Subject: Twelve-fibre patch cord for switch racks

We fit out data halls and need a short OM4 multimode patch cord, with a twelve-fibre MPO plug at each end, to link 40 and 100 Gbit/s transceivers. Technicians swap cords by feel in running racks, without tools and without disturbing the neighbours. We would take 200,000 a year, each with half a metre of 3 mm halogen-free cable. Position 1 at one end must arrive at position 12 at the other.

The ports follow IEC 61754-7 and carry the guide pins for standard MT ferrules (IEC 61754-5). The opening is 9.7 x 5.0 mm, with a keyway for a key 2.5 mm wide and 0.7 mm high. Two spring arms hook over a catch 9.54 mm wide into a neck of 8.44 mm, 8 mm behind the plug's tip. Once latched they need a space 10.95 x 3.1 mm. Nothing on the plug's body may exceed 12.4 x 7.7 mm. Mating pushes the fibre face back 0.7 mm, and the contact force must then be 7.8 to 11.8 N.

A latched plug must bear 50 N on the cable, and 15 N sideways just behind the body. Release should take no more than 10 N. We expect 500 matings and at most 0.6 dB loss. The cable must never bend tighter than 30 mm radius, even when pulled aside. To get past the cable guides in front of the ports, a plug may be at most 75 mm long, from its front to the free cable. A cord may weigh 12 g, because cords hang on one another. The air reaches 60 °C, and rigid plastics must be V-0. Ends must arrive clean, and a covered end must not go into a port.

We are aiming for a factory cost under 8 euros. I know you as a small-parts moulding and metal-forming shop whose coiler winds round springs only. The ends are finished by hand, so every operation there counts.

## Design

**What the port leaves me**

The port fixes the nose, the key, the catch and the outer envelope. I am free inside the nose, in the few millimetres between the nose and the 12.4 x 7.7 mm limit, and behind the port. Three loads matter: about 10 N of contact force, held for years; 50 N along the cable; and 15 N sideways behind the body. Neither of the last two may reach the glass.

So the cable's aramid yarn takes the pull. It is crimped to a rear piece, which hooks into the housing, which hangs on the port's arms. The ferrule floats inside on its own spring, and the fibres lie loose behind it.

The ferrule is bought. The 0.6 dB depends on fibre holes of 0.126 mm round 0.125 mm glass, and the standard MT part already has them at a price our own tool wouldn't reach.

**A spring that lets a ribbon through**

The twelve coated fibres form a ribbon 3.0 mm wide, which must pass through the ferrule's spring. A round coil would need about 3.2 mm inside and 4.2 mm outside. The spring starts inside the 4.94 mm nose, so with 0.1 mm play that leaves a roof of 0.27 mm, too thin to mould. An oval coil, 4.6 x 3 mm outside and 3.6 x 2 mm inside, fits a cavity 3.3 mm high under a 0.8 mm roof. Our coiler can't wind it, so I buy the catalogue spring sold for these ferrules. At 1.67 N/mm, free length 15.9 mm and fitted length 10.7 mm, it gives 1.67 x 5.2 = 8.7 N at rest and 1.67 x 5.9 = 9.9 N mated.

At rest the ferrule stands 1 mm out of the nose. Its flange sits in a 45-degree funnel, which centres it. Once pushed back it has at least 0.15 mm of float each way, so the port's pins decide where it goes. It can retreat 1.3 mm against the 0.7 mm needed.

Between ferrule and spring goes a pin keeper. Our ends have no pins, so its two short stubs only locate it in the guide bores, and its cup centres the spring on the fibre row.

**Locking the arms and letting them go**

The catch's rear flank slopes at 45 degrees, so a pull would spread the port's arms. A sleeve round the housing covers them with flat-sided pockets and stops that. Drawn back 2.8 mm, its front edge moves from 7.4 to 10.2 mm behind the tip, past the end of the neck at 9.8 mm, and the arms are free.

The sleeve must return by itself. One round coil about the 9.54 x 5.2 mm body would be over 10 mm across, and the envelope is 7.7 mm high. Two small coils fit instead, one in a channel on each narrow side, partly in the housing and partly in the sleeve. They have 0.22 mm wire, are 1.25 mm outside and have 33 active coils, about 0.57 N/mm each. Together they give 2 x 0.57 x 3.1 = 3.5 N at rest and 2 x 0.57 x 5.9 = 6.7 N at the stop. The wire then sees 8 x 3.4 x 1.03 / (π x 0.22³), about 840 MPa of shear, and 1.33 times that, 1,120 MPa, on the inside of the coil. That is about half the tensile strength of drawn stainless this thin, so the springs must be pressed solid once after coiling, or they will set in use. Their life belongs in the mating test. The price is thin walls: about 0.4 mm in the housing beneath each channel at the rear, and about 0.4 mm in the sleeve outside the springs.

**One click closes the plug**

Gluing or welding the rear of the housing would add an operation next to a polished fibre face. I use a snap. The spring push has two long arms whose hooks drop into windows in the housing. The same piece seats all three springs, stops the sleeve and carries the crimp post, so one push shuts everything in. The sleeve needs no snap of its own.

The hooks engage 0.49 mm over 2.7 mm. With 50 N on the cable and 13.4 N from the springs, they bear 63 / (2 x 0.49 x 2.7) = 24 MPa. Their faces are undercut 12 degrees, so a pull draws them in.

Behind the arms a spigot fills the cavity and takes the side load. From the crimp ring's tail to the spigot's root is 12.6 mm, so 15 N gives 189 N·mm. The spigot is split by a 2.4 mm slot, and across the plug's width one half carries nearly all of it: about 66 MPa, roughly half the material's strength at room temperature. At 60 °C the strength is about a third lower, and the slot ends in sharp corners that raise the stress. They need a radius, which isn't in the model yet, and the peak stress must then be worked out.

**Materials and tools at 400,000 plugs a year**

The housing and sleeve hold just under 1 cm³ per plug. In die-cast zinc that is some 13 g a cord before any cable, over the 12 g limit. Plastic it is: glass-filled PBT in a V-0 grade, because the hooks stay under spring load at 60 °C and must not creep. The housing, sleeve, spring push and keeper are all injection moulded. The housing needs a core from each end and side slides for its tracks and windows. The sleeve's cores meet at its spring lugs. The sleeve is rose-coloured, and ribbed except on the key's side, so a hand can tell which way up it is.

The crimp ring and a small eyelet are cold-formed from wire, aluminium and brass, which wastes less metal than turning. The eyelet sits inside the jacket's end, so the crimp squeezes the jacket against brass and not against the fibres.

The ferrule boot is silicone. It plugs the ferrule's rear so that the epoxy stays in.

**Where the cable leaves**

To guide the cable through a right angle at 30 mm radius, a boot needs 47 mm of curve. Added to the 28.6 mm from fibre face to boot, that makes 75.7 mm, which is over the 75 mm limit before any straight part. I choose a TPE boot 35.3 mm long, with ten pairs of crossed slots over 26 mm. At 30 mm radius that is about 50 degrees of bend. There the slots close, and the boot resists a tighter bend. They are 5.6 mm apart in each plane. At 0.8 mm wide they would close only at 5.6 x 3.1 / 0.8 = 22 mm where the boot is 3.1 mm in radius, and at less toward its tip. So they narrow with the boot, from 5.6 x 3.07 / 30 = 0.57 mm at the first pair to 5.6 x 2.20 / 30 = 0.41 mm at the last. Between the two planes both sets share the bend, so there they close only at 30 / √2 = 21 mm. That way, and past the boot's tip, a hard side pull will still bend the cable more tightly. Before release the boot must therefore grow until it guides the full right angle, whichever way the cable is pulled. As the curve can start only behind the crimp ring, the plug then becomes 36.8 + 47.1 = 83.9 mm long, which breaks the 75 mm limit, so the buyer must first say whether the cable guides leave room for it. The model doesn't have the longer boot.

**Keeping the face clean**

A soft TPU cap grips the nose's latch tracks and leaves 0.6 mm in front of the fibre face. Its head is 5.4 mm high, so it stops at the edge of the 5.0 mm opening.

**Assembly**

Boot and ring are threaded up the cable first. The jacket is stripped, the eyelet goes in, the spring push slides on over it, and the fibres are bonded into a ribbon. Spring, keeper and ferrule boot follow; the glass is glued into the ferrule, cured and polished. Separately, the housing stands nose down and takes the sleeve, then the two side springs. The ferrule goes in, the spring push clicks home, the yarn is spread on the post and crimped, and the boot slides on. Test, clean, cap.

**Check against the brief**

- Port fit: met. The nose is 9.54 x 4.94 mm for an opening of 9.7 x 5.0 mm, and key, catch, neck and pocket are at the given sizes. I will check the limits against the standard's text before steel is cut.
- Envelope 12.4 x 7.7 mm: met at 12.35 x 7.65 mm over the collar. That is only 0.05 mm to spare, so the tool starts on the small side.
- Contact force: met by calculation, 9.9 N at 0.7 mm, within 7.8 to 11.8 N. The spring's rate needs the supplier's confirmation.
- 50 N pull and 15 N sideways: the hooks hold by calculation; the spigot isn't shown to hold at 60 °C and needs its slot rounded; the crimp's grip, the sleeve's thin pocket walls, which the port's arms push outward under a pull, and both loads at once are to be tested.
- Release under 10 N: the springs take 6.7 N; the arms' share is to be tested in a port.
- 500 matings, 0.6 dB and 60 °C: to be tested.
- Bend radius 30 mm: met as laid, in a loop of 81 mm radius; missed under a hard side pull. The present boot and the longer one are to be tested with the cable pulled aside, and the spigot with each, as a boot that holds its curve moves the pull back from the ring's tail.
- Plug length 75 mm: met, 63.9 mm with the 35.3 mm boot; missed with the longer one, 83.9 mm.
- Mass 12 g: met, 9 to 10 g.
- Cable half a metre: met, 502 mm of jacket, bought as halogen-free. Position 1 goes to position 12.
- V-0 rigid plastics: not shown for the walls of about 0.4 mm. The PBT's V-0 listing must reach down to that thickness, or the walls must grow.
- Covered end kept out: the cap's head is 0.4 mm higher than the opening; whether a hard push can force the soft TPU in is to be tested. Clean ends: the cap's hold in the bag is to be tested.
- Swap without tools: met; the sleeve pulls straight back.
- Cost: not costed, so the 8 euros stay open until the bought parts, tools and hand work are priced, before release. The bought ferrule and spring, the single closing snap and the wire-formed metal parts serve it.

One more weak spot is the snap itself. With a rigid root, the arms strain 1.5 x 1.0 x 0.49 / 6.4² = 1.8% as they go in, which is high for glass-filled PBT. The split spigot and the thin housing walls give a little too, so the true figure is lower. Even so, the arms must be thinned behind their hooks from 1.0 to 0.6 mm before the tool is cut, which brings the sum to 1.1%; the model still has the thick ones. The first mouldings must prove it.

design.py (build123d, millimetres) builds the pieces and their assembly, and ends with product, the parts list, where each made piece names the folder of its shop programs. Its other words: bodies: what moves as one, the first standing still; joins: how the copies of a body hold; joints: a tree, each at 0 in the pose drawn; holds_by: the pair that keeps a setting, or hand, or load; stops: copies that meet at the end of a range; springs: their two ends; cables: drawn only; order: each copy with the way it comes from, and how far; show: about six seconds of the product at work; set: formed after fitting; comes_out: pulls right out; yearly: how many are made in a year; spec: the ratings, loads, sizes and flows of such a product; tools: tool points with their payload.

FILE: design.py
"""MPO-12 OM4 patch cord, 0.5 m, type B, with two female plugs.

Each piece of a plug is built along z, from the housing's tip at z = 0 toward the cable, with the key toward +y.
"""
from math import radians, tan

from build123d import *


DRAFT, PLAY, BEVEL, FILLET = 0.5, 0.1, 0.3, 0.2
SQUEEZE = 0.3  # of the soft pieces on their seats

PLUG_SPACING, LOOP_X, LOOP_Y, LOOP_R = 160, 2, 156, 81
CABLE_D = 3
CABLE_BORE, BUNDLE_D = 2, 1.1  # the fibres lie loose in the jacket and its aramid yarn

# MT ferrule to IEC 61754-5, a standard part
FERRULE_W, FERRULE_H, FERRULE_L = 6.4, 2.5, 8
FLANGE_W, FLANGE_H, FLANGE_L = 7, 3, 2
GUIDE_D, GUIDE_SPACING = 0.7, 4.6
FIBRES, FIBRE_PITCH, GLASS_D, FIBRE_HOLE_D = 12, 0.25, 0.125, 0.126
FERRULE_AT, MATED, FLOAT = -1, 0.7, 1.3
FERRULE_END = FERRULE_AT + FERRULE_L
SHOULDER_AT = FERRULE_END - FLANGE_L
WELL_W, WELL_AT = 3.2, 1.5
RIBBON_W, RIBBON_T, RIBBON_AT, RIBBON_END = FIBRES * FIBRE_PITCH, 0.3, 3, 20

# Ferrule boot, which dams the epoxy, and pin keeper
DAM_W, DAM_H, DAM_L, DAM_SQUEEZE = 3.7, 1.6, 3, 0.2
DAM_AT = FERRULE_END - DAM_L
KEEPER_W, KEEPER_L, CUP_L, PASSAGE_W, PASSAGE_H, STUB_D, STUB_L = 6, 1.8, 0.6, 3.5, 1.2, 0.65, 0.8

# Housing: nose, key and catches to IEC 61754-7 (MPO), in the middle of their limits
NOSE_H, NOSE_CORNER, KEY_W, KEY_H, KEY_BEVEL = 4.94, 0.8, 2.5, 0.7, 0.15
NECK_W, RIDGE_W, TRACK_H = 8.44, 9.54, 3
RAMP_AT, RAMP_L, CATCH_AT, NECK_END = 5.5, 1.2, 8, 9.8
BODY_H, HOUSING_L = 5.2, 23
MOUTH_W, MOUTH_H, CAVITY_W, CAVITY_H = 6.8, 2.8, 7.3, 3.3  # the mated ferrule floats 0.15 each way
THROAT_AT = SHOULDER_AT - (FLANGE_H - MOUTH_H) / 2

# Pull sleeve: within 12.4 x 7.7 with its collar, and with the pocket for the port's latch arms, to IEC 61754-7
SLEEVE_AT, SLEEVE_END, SLEEVE_D, SLEEVE_H, SLEEVE_CORNER = 7.4, 24, 12.3, 7.2, 0.8
GROOVES, GROOVE_AT, GROOVE_PITCH, GROOVE_W, GROOVE_DEEP, GROOVE_SIDE = 4, 9, 2.5, 0.8, 0.2, 0.1
COLLAR_AT, COLLAR_D, COLLAR_H, COLLAR_R = 20.2, 12.35, 7.65, 10.5
POCKET_W, POCKET_H, POCKET_END = 10.95, 3.1, 9.9
STROKE, LUG_AT, LUG_END, LUG_D = 2.8, 10.6, 11.4, 1.2

# Spring push
PUSH_AT = HOUSING_L + 2 * PLAY  # the gap lets the undercut hooks snap in; the springs then hold them in the windows
PLATE_L, GUSSET_L, STEM_D, STOP_D, STOP_L, PUSH_BORE = 1, 1.4, 5.2, 6.6, 0.8, 3.2
STOP_AT = SLEEVE_END + STROKE
PUSH_END = STOP_AT + STOP_L
SPIGOT_AT, SPIGOT_PLAY, SPIGOT_SLOT, PUSH_SEAT = 18.9, 0.05, 2.4, 19.5
ARM_AT, ARM_T, ARM_RELIEF = FERRULE_END + KEEPER_L + CUP_L + FLOAT, 0.95, 3.5
HOOK_W, HOOK_H, HOOK_L, UNDERCUT = 2.7, 0.55, 1.5, 12
POST_D, POST_L, POST_GROOVES, POST_PITCH = 4.8, 4.3, 3, 0.9

# Springs: 9.8 N on the mated ferrule; 3.5 N on the sleeve at rest, 4.2 N at the catch and 6.7 N at its stop
MAIN_SPRING = dict(wire=0.5, wide=4.6, high=3, active_coils=8, free_length=15.9)
SLEEVE_SPRING = dict(wire=0.22, outer=1.25, active_coils=33, free_length=14.9)
MAIN_AT, SIDE_BORE = FERRULE_END + KEEPER_L, 1.4
MAIN_L, SIDE_L, SIDE_X = PUSH_SEAT - MAIN_AT, PUSH_AT - LUG_END, (NECK_W + SIDE_BORE) / 2

# Crimp ring, as crimped, and the eyelet inside the jacket that bears the crimp
RING_L, RING_WALL, RING_STEP, RING_CONE, RING_BITE, RING_GAP = 7.5, 0.41, 0.5, 1, 0.04, 0.7
EYELET_WALL, EYELET_L, EYELET_HEAD_D, EYELET_HEAD_L = 0.2, 4, 2.6, 0.3
RING_AT, MOUTH_L = PUSH_END + RING_GAP, POST_L - RING_GAP + EYELET_HEAD_L
JACKET_AT = PUSH_END + POST_L + RING_STEP

# Boot
BOOT_D, BOOT_TIP_D, BOOT_L, BOOT_STRAIGHT = 6.4, 4.3, 35.3, 5.1
SLOTS, SLOT_AT, SLOT_PITCH, SLOT_WEB, BEND_R = 10, 8.8, 2.8, 1.2, 30

# Dust cap: higher than the port's bore, so that a capped plug stays out
CAP_L, CAP_W, CAP_H, CAP_CHAMFER = 2.4, 9.8, 5.4, 1.2
CAP_FLOOR, TONGUE_H, TONGUE_LEAD = 0.8, 3.2, 1

AXIS_Z = COLLAR_H / 2
PLUGS = {1: Pos(-PLUG_SPACING / 2, 0, AXIS_Z) * Rot(-90, 0, 0),  # key down
         2: Pos(PLUG_SPACING / 2, 0, AXIS_Z) * Rot(-90, 0, 0) * Rot(0, 0, 180)}  # key up
BACK, FRONT = (0, 1, 0), (0, -1, 0)
UP = (Align.CENTER, Align.CENTER, Align.MIN)


def level(z):
    return Plane.XY.offset(z)


def barrel(d, h):
    """The sleeve's section: a circle with two flats."""
    with BuildSketch() as section:
        with Locations(Rot(0, 0, 90)):
            Circle(d / 2)
        Rectangle(d, h, mode=Mode.INTERSECT)
        fillet(section.vertices(), SLEEVE_CORNER)
    return section.sketch


def body(h, play=0.0):
    """The housing's section, which is no wider than the catch ridges."""
    with BuildSketch() as section:
        RectangleRounded(RIDGE_W + 2 * play, h + 2 * play, NOSE_CORNER + play)
    return section.sketch


def key(start, end, lead):
    """The key, from the axis up, with bevelled edges and a lead-in."""
    with BuildPart() as rib:
        with Locations((0, 0, start)):
            Box(KEY_W, NOSE_H / 2 + KEY_H, end - start, align=(Align.CENTER, Align.MIN, Align.MIN))
        chamfer(rib.edges().group_by(Axis.Y)[-1].sort_by(Axis.Z)[0], lead)
        chamfer(rib.edges().filter_by(Axis.Z).group_by(Axis.Y)[-1], KEY_BEVEL)
    return rib.part


def round_back():
    """The plan of the sleeve: the side walls end square, roof and floor in an arc, whose flat meets the rear stop."""
    with BuildSketch(Plane.XZ) as plan:
        with Locations((0, SLEEVE_END + PLAY - COLLAR_R)):
            Circle(COLLAR_R)
        Rectangle(2 * COLLAR_R, HOUSING_L, align=(Align.CENTER, Align.MIN))
        Rectangle(2 * COLLAR_R, 2 * SLEEVE_END, mode=Mode.INTERSECT)
    return plan.sketch


def hook_face(x):
    """A point of the undercut face on which a hook bears in its window; a pull draws the hook further in."""
    return x, ARM_AT + HOOK_L + (x - CAVITY_W / 2) * tan(radians(UNDERCUT))


def cavity(start, end, corner, play=0.0):
    """A length of the housing's drafted cavity, less some play."""
    grown = 2 * (start - THROAT_AT) * tan(radians(DRAFT)) - 2 * play
    with BuildPart() as room:
        with BuildSketch(level(start)):
            RectangleRounded(CAVITY_W + grown, CAVITY_H + grown, corner)
        extrude(amount=end - start, taper=-DRAFT)
    return room.part


def housing_room():
    """Inside the housing: the cavity, a funnel that leads the ferrule in and centres its flange, and the mouth in which it floats."""
    with BuildPart() as room:
        with BuildSketch(level(THROAT_AT)) as throat:
            Rectangle(MOUTH_W, MOUTH_H)
        extrude(amount=HOUSING_L, taper=-45)
        add(cavity(THROAT_AT, HOUSING_L, PLAY), mode=Mode.INTERSECT)
        extrude(throat.sketch, -THROAT_AT, taper=-DRAFT)
    return room.part


def make_housing():
    neck, ridge = NECK_W / 2, RIDGE_W / 2
    slope = (ridge - neck) / 2
    with BuildPart() as housing:
        with BuildSketch():
            add(body(NOSE_H))
        extrude(amount=NECK_END)
        chamfer(housing.edges().group_by(Axis.Z)[0], BEVEL)
        add(key(0, SLEEVE_AT - PLAY, BEVEL))
        # The body guides the sleeve, which goes on from the rear
        with BuildSketch(level(NECK_END)):
            add(body(BODY_H))
        extrude(amount=HOUSING_L - NECK_END)
        # Tracks for the port's latch arms: a ramp, the catch ridge, and the neck into which they drop
        with BuildSketch(Plane.XZ):
            Polygon((RIDGE_W, 0), (RIDGE_W, NECK_END), (neck, NECK_END), (neck, CATCH_AT + slope),
                    (ridge, CATCH_AT - slope), (ridge, RAMP_AT + RAMP_L), (neck, RAMP_AT), (neck, 0), align=None)
            # Windows for the spring push's hooks; their front walls stop the sleeve's lugs
            Polygon((neck - 1, LUG_AT), (RIDGE_W, LUG_AT), hook_face(RIDGE_W), hook_face(neck - 1), align=None)
            mirror(about=Plane.YZ)
        extrude(amount=TRACK_H / 2, both=True, mode=Mode.SUBTRACT)
        # Channels for the lugs and the sleeve springs
        with BuildSketch(level(LUG_AT)), GridLocations(2 * SIDE_X, 0, 2, 1):
            Circle(SIDE_BORE / 2)
        extrude(amount=HOUSING_L - LUG_AT, mode=Mode.SUBTRACT)
        add(housing_room(), mode=Mode.SUBTRACT)
    return housing.part


def sleeve_room():
    """Inside the sleeve: a bore round the housing's body, drafted both ways from the lugs."""
    with BuildPart() as room:
        for end in (SLEEVE_AT, SLEEVE_END):
            with BuildSketch(level(LUG_END)):
                add(body(BODY_H, PLAY))
            extrude(amount=end - LUG_END, taper=-DRAFT)
        # Its narrow side lands stay parallel, so that the sleeve can't lean on the springs
        Box(RIDGE_W + 2 * PLAY, COLLAR_H, 2 * SLEEVE_END, mode=Mode.INTERSECT)
        # Flat-sided pockets, with a lead-in, lock the port's latch arms in the necks
        with BuildSketch(Plane.XZ):
            Polygon((0, SLEEVE_AT), (POCKET_W / 2 + PLAY, SLEEVE_AT), (POCKET_W / 2, SLEEVE_AT + BEVEL), (POCKET_W / 2, POCKET_END), (0, POCKET_END), align=None)
            mirror(about=Plane.YZ)
        extrude(amount=POCKET_H / 2, both=True)
        # Round lugs run in the housing's channels and back the springs' whole end coils; grooves take the springs
        with BuildSketch(level(LUG_AT)), GridLocations(2 * SIDE_X + PLAY, 0, 2, 1):
            Circle(LUG_D / 2)
        extrude(amount=LUG_END - LUG_AT, mode=Mode.SUBTRACT)
        with BuildSketch(level(LUG_END)), GridLocations(2 * SIDE_X, 0, 2, 1):
            Circle((SIDE_BORE - PLAY) / 2)
        extrude(amount=SLEEVE_END - LUG_END, taper=-DRAFT)
    return room.part


def grooves(face, deep, count=GROOVES):
    """The section of the grooves between the sleeve's ribs and ahead of its collar, in a face this far from the axis."""
    with BuildSketch() as section:
        with Locations(*[(-face, GROOVE_AT + i * GROOVE_PITCH) for i in range(count)], (-face, COLLAR_AT - PLAY)):
            Trapezoid(GROOVE_W, deep, 45, rotation=-90, align=(Align.CENTER, Align.MIN))
            Rectangle(PLAY, GROOVE_W, align=(Align.MAX, Align.CENTER))
    return section.sketch


def make_pull_sleeve():
    with BuildPart() as sleeve:
        with BuildSketch(level(SLEEVE_AT)):
            add(barrel(SLEEVE_D, SLEEVE_H))
        extrude(amount=COLLAR_AT - SLEEVE_AT)
        chamfer(sleeve.edges().group_by(Axis.Z)[0], PLAY)
        # Grip ribs run round three sides; the key's side is smooth
        with BuildSketch(Plane.XZ):
            add(grooves(SLEEVE_D / 2, GROOVE_SIDE))
        revolve(axis=Axis.Z, mode=Mode.SUBTRACT)
        with BuildSketch(Plane.YZ):
            add(grooves(SLEEVE_H / 2, GROOVE_DEEP))
            add(mirror(grooves(SLEEVE_H / 2, GROOVE_DEEP, 0), Plane.YZ, mode=Mode.PRIVATE))
        extrude(amount=SLEEVE_D, both=True, mode=Mode.SUBTRACT)
        # Raised collar with a round back
        with BuildSketch(level(COLLAR_AT)):
            add(barrel(COLLAR_D, COLLAR_H))
        extrude(amount=SLEEVE_END - COLLAR_AT)
        chamfer(sleeve.faces().filter_by(Plane.XY).sort_by(Axis.Z)[-2].outer_wire().edges(), PLAY)
        extrude(round_back(), COLLAR_H, both=True, mode=Mode.INTERSECT)
        add(sleeve_room(), mode=Mode.SUBTRACT)
    return sleeve.part


def make_spring_push():
    wall, arm, seat = CAVITY_W / 2, CAVITY_W / 2 - ARM_T, MAIN_SPRING["wide"] / 2
    with BuildPart() as push:
        # The spigot fills the housing's cavity, and takes the cable's side loads
        add(cavity(ARM_AT, PUSH_AT, FILLET, SPIGOT_PLAY))
        chamfer(push.edges().group_by(Axis.Z)[0], PLAY)
        # Ahead of it stand two latch arms, whose square tips end the ferrule's travel; between their rounded roots lies the main spring's seat
        with BuildSketch(Plane.XZ) as gap:
            Polygon((0, ARM_AT), (arm, ARM_AT), (arm, SPIGOT_AT - BEVEL), (seat, SPIGOT_AT + BEVEL),
                    (seat, PUSH_SEAT), (SPIGOT_SLOT / 2, PUSH_SEAT), (SPIGOT_SLOT / 2, PUSH_AT), (0, PUSH_AT), align=None)
            fillet(gap.vertices().sort_by_distance((arm, SPIGOT_AT - BEVEL, 0))[0], 2 * ARM_T)
            mirror(about=Plane.YZ)
        extrude(amount=CAVITY_H, both=True, mode=Mode.SUBTRACT)
        with BuildSketch(Plane.XZ):
            Polygon((wall - FILLET, ARM_AT), (wall + HOOK_H, ARM_AT + HOOK_L - BEVEL), hook_face(wall + HOOK_H), hook_face(wall - FILLET), align=None)
            mirror(about=Plane.YZ)
        extrude(amount=HOOK_W / 2, both=True)
        # A plate closes the housing, and its ears seat the sleeve springs; a gusset keeps it from dishing under a pull
        with BuildSketch(level(PUSH_AT)):
            add(body(NOSE_H, -PLAY))
            SlotCenterToCenter(2 * SIDE_X, LUG_D)
        extrude(amount=PLATE_L)
        with BuildSketch(Plane.XZ), Locations((0, PUSH_AT + PLATE_L)):
            Trapezoid(NECK_W, GUSSET_L, 30, align=(Align.CENTER, Align.MIN))
        extrude(amount=CAVITY_H / 2, both=True)
        # The stem's flange stops the sleeve; behind it the post is grooved to grip the aramid yarn
        with BuildSketch(Plane.XZ) as stem:
            for d, start, end in ((STEM_D, PUSH_AT + PLATE_L, STOP_AT), (STOP_D, STOP_AT, PUSH_END), (POST_D, PUSH_END, PUSH_END + POST_L)):
                with Locations((0, start)):
                    Rectangle(d / 2, end - start, align=Align.MIN)
            fillet(stem.vertices().sort_by_distance((POST_D / 2, PUSH_END, 0))[0], FILLET)
            with Locations(*[(POST_D / 2 + PLAY, RING_AT + (i + 1) * POST_PITCH) for i in range(POST_GROOVES)]):
                Circle(FILLET + PLAY, mode=Mode.SUBTRACT)
        revolve(axis=Axis.Z)
        add(push_bore(), mode=Mode.SUBTRACT)
    return push.part


def push_bore():
    """The fibres' passage, by which the spring push also slides over the jacket, and the room in which the arms clear the main spring as they snap in."""
    with BuildPart() as bore:
        with BuildSketch(level(PUSH_END + POST_L)):
            Circle(PUSH_BORE / 2)
        extrude(amount=PUSH_SEAT - PUSH_END - POST_L, taper=-DRAFT)
        with BuildSketch(level(PUSH_SEAT)):
            SlotOverall(MAIN_SPRING["wide"] + 2 * PLAY, PUSH_BORE + 3 * PLAY)
        extrude(amount=ARM_AT - PUSH_SEAT, taper=-ARM_RELIEF)
    return bore.part


def make_pin_keeper():
    """It is narrower than the flange, so that its gate's scar clears the housing wherever the ferrule floats."""
    with BuildPart() as keeper:
        with BuildSketch():
            RectangleRounded(KEEPER_W, FLANGE_H, FILLET)
            SlotOverall(PASSAGE_W, PASSAGE_H, mode=Mode.SUBTRACT)
        extrude(amount=KEEPER_L + CUP_L)
        # The main spring bears all round on the floor of a cup, which centres it on the fibre row
        with BuildSketch(level(KEEPER_L)):
            SlotOverall(MAIN_SPRING["wide"] + PLAY, MAIN_SPRING["high"] + PLAY)
            Rectangle(PASSAGE_W, 2 * FLANGE_H)
        extrude(amount=CUP_L, mode=Mode.SUBTRACT)
        # Pointed stubs enter the ferrule's guide bores from behind
        with BuildSketch(), GridLocations(GUIDE_SPACING, 0, 2, 1):
            Circle(STUB_D / 2)
        extrude(amount=-STUB_L)
        chamfer(keeper.edges().group_by(Axis.Z)[0], PLAY)
    return keeper.part


def fibre_row(d, end):
    with BuildPart() as row:
        with BuildSketch(level(FERRULE_AT)), GridLocations(FIBRE_PITCH, 0, FIBRES, 1):
            Circle(d / 2)
        extrude(amount=end - FERRULE_AT)
    return row.part


def ferrule_well():
    """The room under the ferrule's epoxy window."""
    with BuildPart() as well:
        with Locations((0, -DAM_H / 2, WELL_AT)):
            Box(WELL_W, (FERRULE_H + DAM_H) / 2, DAM_AT - WELL_AT, align=(Align.CENTER, Align.MIN, Align.MIN))
    return well.part


def make_ferrule():
    with BuildPart() as ferrule:
        with Locations((0, 0, FERRULE_AT)):
            Box(FERRULE_W, FERRULE_H, FERRULE_L, align=UP)
        with Locations((0, 0, SHOULDER_AT)):
            Box(FLANGE_W, FLANGE_H, FLANGE_L, align=UP)
        with Locations((0, 0, FERRULE_AT)), GridLocations(GUIDE_SPACING, 0, 2, 1):
            Cylinder(GUIDE_D / 2, FERRULE_L, align=UP, mode=Mode.SUBTRACT)
        with Locations((0, 0, DAM_AT)):
            Box(DAM_W, DAM_H, DAM_L, align=UP, mode=Mode.SUBTRACT)
        add([ferrule_well(), fibre_row(FIBRE_HOLE_D, WELL_AT)], mode=Mode.SUBTRACT)
    return ferrule.part


def make_ferrule_boot():
    with BuildPart() as dam:
        with BuildSketch():
            Rectangle(DAM_W, DAM_H + DAM_SQUEEZE)
        extrude(amount=DAM_L - PLAY)
        chamfer(dam.edges().group_by(Axis.Z)[0].filter_by(Axis.X), BEVEL)
        with BuildSketch():
            SlotOverall(RIBBON_W + PLAY, RIBBON_T + DAM_SQUEEZE)
        extrude(amount=DAM_L, mode=Mode.SUBTRACT)
    return dam.part


def make_fibre_ribbon():
    """The cable's stripped end: bare glass in the ferrule, a flat ribbon through the spring, and from there a loose bundle."""
    with BuildPart() as ribbon:
        with BuildSketch(level(RIBBON_AT)):
            SlotOverall(RIBBON_W, RIBBON_T)
        extrude(amount=RIBBON_END - RIBBON_AT)
        with BuildSketch(level(RIBBON_END)):
            SlotOverall(RIBBON_W, RIBBON_T)
        with BuildSketch(level(JACKET_AT - EYELET_HEAD_L - FLOAT)):
            SlotOverall(BUNDLE_D + PLAY, BUNDLE_D)
        loft()
        extrude(ribbon.faces().sort_by(Axis.Z)[-1], EYELET_L + FLOAT)
        add(fibre_row(GLASS_D, RIBBON_AT))
    return ribbon.part


def make_epoxy():
    with BuildPart() as epoxy:
        add(ferrule_well())
        add(make_fibre_ribbon(), mode=Mode.SUBTRACT)
    return epoxy.part


def make_main_spring():
    """The room that the oval coil takes, as fitted."""
    wire, wide, high = (MAIN_SPRING[size] for size in ("wire", "wide", "high"))
    with BuildPart() as coil:
        with BuildSketch():
            SlotOverall(wide, high)
            SlotOverall(wide - 2 * wire, high - 2 * wire, mode=Mode.SUBTRACT)
        extrude(amount=MAIN_L)
    return coil.part


def make_sleeve_spring():
    """The room that the coil takes, as fitted."""
    with BuildPart() as coil:
        with BuildSketch():
            Circle(SLEEVE_SPRING["outer"] / 2)
            Circle(SLEEVE_SPRING["outer"] / 2 - SLEEVE_SPRING["wire"], mode=Mode.SUBTRACT)
        extrude(amount=SIDE_L)
    return coil.part


def make_crimp_ring(mouth_d=POST_D - RING_BITE, tail_d=CABLE_D - SQUEEZE, wall=RING_WALL, beads=POST_GROOVES):
    """The mouth traps the yarn on the post, and the tail squeezes the jacket onto the eyelet."""
    mouth, tail, step = mouth_d / 2, tail_d / 2, MOUTH_L + RING_STEP
    with BuildPart() as ring:
        with BuildSketch(Plane.XZ):
            Polygon((mouth + wall, 0), (mouth + wall, step), (tail + wall, step + RING_CONE), (tail + wall, RING_L),
                    (tail, RING_L), (tail, step), (mouth, MOUTH_L), (mouth, 0), align=None)
            # The crimp drives beads into the post's grooves
            for i in range(beads):
                with Locations((POST_D / 2 + PLAY, (i + 1) * POST_PITCH)):
                    Circle(FILLET)
        revolve(axis=Axis.Z)
    return ring.part


def make_jacket_eyelet():
    """The fibres slide freely through it; the yarn lies outside. Its head is narrower than the jacket, so that the spring push slides over both."""
    with BuildPart() as eyelet:
        Cylinder(CABLE_BORE / 2, EYELET_L, align=UP)
        with Locations((0, 0, -EYELET_HEAD_L)):
            Cylinder(EYELET_HEAD_D / 2, EYELET_HEAD_L, align=UP)
        Hole(CABLE_BORE / 2 - EYELET_WALL)
        fillet(eyelet.edges().group_by(Axis.Z)[0].sort_by(SortBy.RADIUS)[0], FILLET)
    return eyelet.part

def slot_w(z):
    """The width of a slot that closes when the boot is bent, in the slot's own plane, to the cable's smallest radius."""
    taper = (BOOT_D - BOOT_TIP_D) / (BOOT_L - BOOT_STRAIGHT)
    return SLOT_PITCH * (BOOT_D - taper * (z - BOOT_STRAIGHT)) / BEND_R


def boot_bore():
    """The boot's inside as (r, z): a ramped lip that drops in ahead of the crimp ring, a seat that stretches over it, and the cable's guide."""
    lip, seat, cable = POST_D / 2, (POST_D - RING_BITE - SQUEEZE) / 2 + RING_WALL, (CABLE_D + PLAY) / 2
    return [(lip + FILLET, 0), (lip, FILLET), (lip, RING_GAP - BEVEL), (seat, RING_GAP), (seat, BOOT_STRAIGHT), (cable, SLOT_AT - slot_w(SLOT_AT) / 2 - PLAY), (cable, BOOT_L)]

def make_boot():
    with BuildPart() as boot:
        with BuildSketch(Plane.XZ):
            Polygon((BOOT_D / 2, 0), (BOOT_D / 2, BOOT_STRAIGHT), (BOOT_TIP_D / 2, BOOT_L), *boot_bore()[::-1], align=None)
        revolve(axis=Axis.Z)
        # Pairs of slots, each a quarter turn from the last
        for i in range(SLOTS):
            with BuildSketch(Plane.XZ if i % 2 else Plane.YZ):
                with Locations((0, SLOT_AT + i * SLOT_PITCH)), GridLocations(BOOT_D + SLOT_WEB, 0, 2, 1):
                    SlotOverall(BOOT_D, slot_w(SLOT_AT + i * SLOT_PITCH))
            extrude(amount=BOOT_D, both=True, mode=Mode.SUBTRACT)
    return boot.part


def make_dust_cap():
    """It closes the nose, and is pulled off before use."""
    neck, side, lead = NECK_W / 2, CAP_W / 2, RAMP_AT - TONGUE_LEAD
    with BuildPart() as cap:
        with BuildSketch():
            RectangleRounded(NECK_W, CAP_H, BEVEL)
        extrude(amount=-CAP_L)
        # Two tongues grip the housing's latch tracks over their whole length
        with BuildSketch(Plane.YZ.offset(neck), Plane.YZ.offset(-side)) as tongue:
            with Locations((0, -CAP_L)):
                Rectangle(TONGUE_H, CAP_L + RAMP_AT, align=(Align.CENTER, Align.MIN))
            chamfer(tongue.vertices().group_by(Axis.Y)[-1], BEVEL)
        extrude(amount=side - neck)
        # The front corners are chamfered, and the tongues' ends are bevelled so that a port's hooks ride over them
        with BuildSketch(Plane.XZ):
            Polygon((0, -CAP_L), (side - CAP_CHAMFER, -CAP_L), (side, CAP_CHAMFER - CAP_L), (side, lead), (neck + FILLET, RAMP_AT), (0, RAMP_AT), align=None)
            mirror(about=Plane.YZ)
        extrude(amount=CAP_H, both=True, mode=Mode.INTERSECT)
        add(key(BEVEL - CAP_L, 0, NOSE_H / 2 + KEY_H - CAP_H / 2 + PLAY))
        # The pocket stays clear of the polished face
        with BuildSketch():
            RectangleRounded(FLANGE_W, FLANGE_H, FILLET)
        extrude(amount=CAP_FLOOR - CAP_L, mode=Mode.SUBTRACT)
    return cap.part


def cable_path():
    """From one crimp ring down to the floor, round the loop, and up to the other."""
    floor = CABLE_D / 2
    with BuildLine() as path:
        ThreePointArc((LOOP_X - LOOP_R, LOOP_Y, floor), (LOOP_X, LOOP_Y + LOOP_R, floor), (LOOP_X + LOOP_R, LOOP_Y, floor))
        for side in (-1, 1):
            leg = Line((side * PLUG_SPACING / 2, JACKET_AT, AXIS_Z), (side * PLUG_SPACING / 2, PUSH_END + BOOT_L, AXIS_Z))
            Spline(leg @ 1, (LOOP_X + side * LOOP_R, LOOP_Y, floor), tangents=[BACK, BACK])
    return path.wire()


def make_cable():
    with BuildPart() as cable:
        with BuildSketch(Plane(PLUGS[1]).offset(JACKET_AT)):
            Circle(CABLE_D / 2)
            Circle(CABLE_BORE / 2, mode=Mode.SUBTRACT)
        sweep(path=cable_path())
    return cable.part


if __name__ == "__main__":
    housing, sleeve, push, keeper = make_housing(), make_pull_sleeve(), make_spring_push(), make_pin_keeper()
    ribbon, ferrule, dam, epoxy = make_fibre_ribbon(), make_ferrule(), make_ferrule_boot(), make_epoxy()
    main_spring, side_spring = make_main_spring(), make_sleeve_spring()
    ring, eyelet, boot, cap = make_crimp_ring(), make_jacket_eyelet(), make_boot(), make_dust_cap()
    plugs = PLUGS.values()
    assembly = Compound(children=[
        make_cable(),  # Cable-1
        *[plug * ribbon for plug in plugs],  # Fibre ribbon
        *[plug * housing for plug in plugs],  # Housing
        *[plug * sleeve for plug in plugs],  # Pull sleeve
        *[plug * Pos(x, 0, LUG_END) * side_spring for plug in plugs for x in (-SIDE_X, SIDE_X)],  # Sleeve spring
        *[plug * ferrule for plug in plugs],  # Ferrule
        *[plug * epoxy for plug in plugs],  # Epoxy
        *[plug * Pos(0, 0, DAM_AT) * dam for plug in plugs],  # Ferrule boot
        *[plug * Pos(0, 0, FERRULE_END) * keeper for plug in plugs],  # Pin keeper
        *[plug * Pos(0, 0, MAIN_AT) * main_spring for plug in plugs],  # Main spring
        *[plug * push for plug in plugs],  # Spring push
        *[plug * Pos(0, 0, RING_AT) * ring for plug in plugs],  # Crimp ring
        *[plug * Pos(0, 0, JACKET_AT) * eyelet for plug in plugs],  # Jacket eyelet
        *[plug * Pos(0, 0, PUSH_END) * boot for plug in plugs],  # Boot
        *[plug * cap for plug in plugs],  # Dust cap
    ])

PBT = "PBT-GF30 V0"
STAINLESS, ALUMINIUM, BRASS = "stainless steel 304", "aluminium 6061-T4", "brass C260"
ROSE, BLACK = "#d6607e plastic", "#2b2b2b plastic"
# Fibres 1 to 12, to TIA-598
FIBRE_COLOURS = ("#1f4fd0", "#f08020", "#20a040", "#7a4a20", "#808890", "#f4f4f4", "#d02020", "#151515", "#f0d020", "#8030c0", "#f090b0", "#30c8d0")
CAP_OFF = 20


def at(n, z, x=0):
    return list((PLUGS[n] * Pos(x, 0, z)).position)


def side_springs(n):
    return {f"Sleeve spring-{2 * n - 1}": -SIDE_X, f"Sleeve spring-{2 * n}": SIDE_X}


def fibre_run(i, steps=16):
    """One fibre, loose in the jacket. Type B: position 1 of one ferrule leads to position 12 of the other."""
    x, path = (i - (FIBRES - 1) / 2) * FIBRE_PITCH, cable_path()
    lay = Vector(BUNDLE_D / 2, 0, 0).rotate(Axis.Y, 360 * i / FIBRES)
    way = 1 if (path @ 0).X < 0 else -1
    inside = [["cord", list(path @ (k / steps) + lay), list(way * (path % (k / steps)))] for k in range(steps + 1)][::way]
    return [*[["ferrule 1", at(1, z, x), BACK] for z in (WELL_AT, RIBBON_END)], *inside, *[["ferrule 2", at(2, z, -x), FRONT] for z in (RIBBON_END, WELL_AT)]]


def plug_steps(n):
    """Thread the rear pieces on, make the ribbon, glue the ferrule, snap on the housing with its sleeve, and cap it."""
    return [
        # Boot, ring and spring push wait further up the cable; the ring is crimped and the boot slid home once the housing is on
        {"put": [f"Boot-{n}"], "from": FRONT, "travel": 70},
        {"put": [f"Crimp ring-{n}"], "from": FRONT, "travel": 40, "aside": {f"Boot-{n}": [0, RING_L, 0]}},
        *[{"put": [f"{name}-{n}"], "from": FRONT, "travel": 40}
          for name in ("Jacket eyelet", "Spring push", "Fibre ribbon", "Main spring", "Pin keeper", "Ferrule boot", "Ferrule")],
        # The epoxy is cured and the face polished before the housing goes on
        {"put": [f"Epoxy-{n}"], "in_place": "poured"},
        # Nose down in a nest, the housing takes the sleeve and then its springs from the rear; the spring push shuts them in
        {"group": f"shell {n}", "steps": [
            {"put": [f"Housing-{n}"]},
            {"put": [f"Pull sleeve-{n}"], "from": BACK, "travel": 20},
            {"put": list(side_springs(n)), "from": BACK, "travel": 15}]},
        {"put": [f"@shell {n}"], "from": FRONT, "travel": 30},
        {"put": [f"Dust cap-{n}"], "from": FRONT, "travel": 10}]


def both(seconds, **joints):
    return {"move": {f"{name} {n}": value for name, value in joints.items() for n in PLUGS}, "seconds": seconds}


product = {
    "name": "MPO-12 OM4 patch cord",
    "yearly": 200000,
    "pieces": {
        "Housing": {"folder": "housing", "material": PBT, "finish": BLACK},
        "Pull sleeve": {"folder": "pull_sleeve", "material": PBT, "finish": ROSE},
        "Spring push": {"folder": "spring_push", "material": PBT, "finish": BLACK},
        "Pin keeper": {"folder": "pin_keeper", "material": PBT, "finish": BLACK},
        "Ferrule boot": {"folder": "ferrule_boot", "material": "silicone", "finish": "black rubber"},
        "Boot": {"folder": "boot", "material": "TPE", "finish": BLACK},
        "Dust cap": {"folder": "dust_cap", "material": "TPU", "finish": BLACK},
        "Sleeve spring": {"folder": "sleeve_spring", "material": STAINLESS, "finish": "stainless steel"},
        "Crimp ring": {"folder": "crimp_ring", "material": ALUMINIUM, "finish": "aluminium", "set": True},
        "Jacket eyelet": {"folder": "jacket_eyelet", "material": BRASS, "finish": "brass"},
        "Ferrule": {"bought": "MT ferrule, 12 fibres, multimode, IEC 61754-5", "material": "PPS-GF40", "finish": BLACK, "grams": 0.2},
        # The oval spring is a catalogue part that is sold with the MT ferrule, at the standard's force
        "Main spring": {"bought": "MPO ferrule spring 9.8 N, oval compression coil {wide} x {high}, wire {wire}, {active_coils} active coils, free length {free_length}, 1.67 N/mm".format(**MAIN_SPRING),
                        "material": STAINLESS, "finish": "stainless steel", "grams": 0.17},
        "Epoxy": {"bought": "heat-curing optical epoxy resin", "material": "epoxy", "finish": "#b07a2a plastic", "grams": 0.02},
        "Cable": {"bought": "12-fibre OM4 cable, 3 mm LSZH jacket with aramid yarn", "material": "TPE", "finish": "#e05c86 plastic", "grams": 3.5},
        # The ribbon is no part bought by itself: it is the cable's own coated fibres, sorted and bonded at assembly
        "Fibre ribbon": {"bought": "12-fibre OM4 ribbon, the stripped and bonded end of the cable", "material": "glass", "finish": "#3d7fd0 plastic", "grams": 0.03},
    },
    "bodies": {
        "cord": ["Cable-1"],
        **{f"sleeve {n}": [f"Pull sleeve-{n}"] for n in PLUGS},
        # The ribbon bows a little as the ferrule retreats, and only the rest slides into the jacket
        **{f"ferrule {n}": [f"{name}-{n}" for name in ("Ferrule", "Epoxy", "Fibre ribbon", "Ferrule boot", "Pin keeper")] for n in PLUGS},
        **{f"cap {n}": [f"Dust cap-{n}"] for n in PLUGS},
    },
    "joins": [join for n in PLUGS for join in (
        [f"Spring push-{n}", f"Housing-{n}", "snap"],
        [f"Crimp ring-{n}", f"Spring push-{n}", "crimp"],
        [f"Crimp ring-{n}", "Cable-1", "crimp"],
        [f"Jacket eyelet-{n}", "Cable-1", "crimp"],
        [f"Boot-{n}", f"Crimp ring-{n}", "press"],  # stretched over the ring, and caught ahead of it by its lip
        [f"Ferrule boot-{n}", f"Ferrule-{n}", "press"],
        [f"Epoxy-{n}", f"Ferrule-{n}", "glue"],
        [f"Epoxy-{n}", f"Fibre ribbon-{n}", "glue"])],
    "joints": [joint for n in PLUGS for joint in (
        {"name": f"release {n}", "type": "slide", "on": "cord", "moves": f"sleeve {n}", "at": at(n, LUG_END), "axis": BACK, "range": [0, STROKE]},
        {"name": f"retreat {n}", "type": "slide", "on": "cord", "moves": f"ferrule {n}", "at": at(n, SHOULDER_AT), "axis": BACK, "range": [0, FLOAT]},
        {"name": f"uncap {n}", "type": "slide", "on": "cord", "moves": f"cap {n}", "at": at(n, 0), "axis": FRONT, "range": [0, CAP_OFF],
         "comes_out": True, "holds_by": [f"Dust cap-{n}", f"Housing-{n}"]})],
    "stops": [stop for n in PLUGS for stop in (
        {"joint": f"release {n}", "at": 0, "between": [f"Pull sleeve-{n}", f"Housing-{n}"]},
        {"joint": f"release {n}", "at": STROKE, "between": [f"Pull sleeve-{n}", f"Spring push-{n}"]},
        {"joint": f"retreat {n}", "at": 0, "between": [f"Ferrule-{n}", f"Housing-{n}"]},
        {"joint": f"retreat {n}", "at": FLOAT, "between": [f"Pin keeper-{n}", f"Spring push-{n}"]})],
    "springs": [
        *[{"copy": f"Main spring-{n}", "from": ["cord", at(n, PUSH_SEAT)], "to": [f"ferrule {n}", at(n, MAIN_AT)]} for n in PLUGS],
        *[{"copy": name, "from": ["cord", at(n, PUSH_AT, x)], "to": [f"sleeve {n}", at(n, LUG_END, x)]} for n in PLUGS for name, x in side_springs(n).items()]],
    "cables": [{"d": FIBRE_PITCH, "finish": f"{colour} plastic", "through": fibre_run(i)} for i, colour in enumerate(FIBRE_COLOURS)],
    "order": [{"put": ["Cable-1"]}, *plug_steps(1), *plug_steps(2)],
    "show": [both(1.2, uncap=CAP_OFF), both(0.9, release=STROKE, retreat=MATED), both(0.7, release=0),
             both(1, release=STROKE), both(0.9, release=0, retreat=0), both(1.2, uncap=0)],
    "spec": {
        "mates": [["Pull sleeve-1", "MPO plug"], ["Pull sleeve-2", "MPO plug"], ["Ferrule-1", "MT ferrule"], ["Ferrule-2", "MT ferrule"]],
        "swap": {"pull": BACK, "grip": "Pull sleeve-1", "release": "release 1", "tools": False},
        # The yarn brings a pull to the crimp ring; a cord that is pulled aside bears on the ring's tail
        "loads": [{"on": "Crimp ring-1", "newtons": 50, "way": BACK},
                  *[{"on": "Crimp ring-1", "newtons": 15, "way": way, "at": at(1, RING_AT + RING_L)} for way in ([0, 0, -1], [1, 0, 0])],
                  {"joint": "release 1", "newtons": 30}],
        "grams": 9,
    },
}
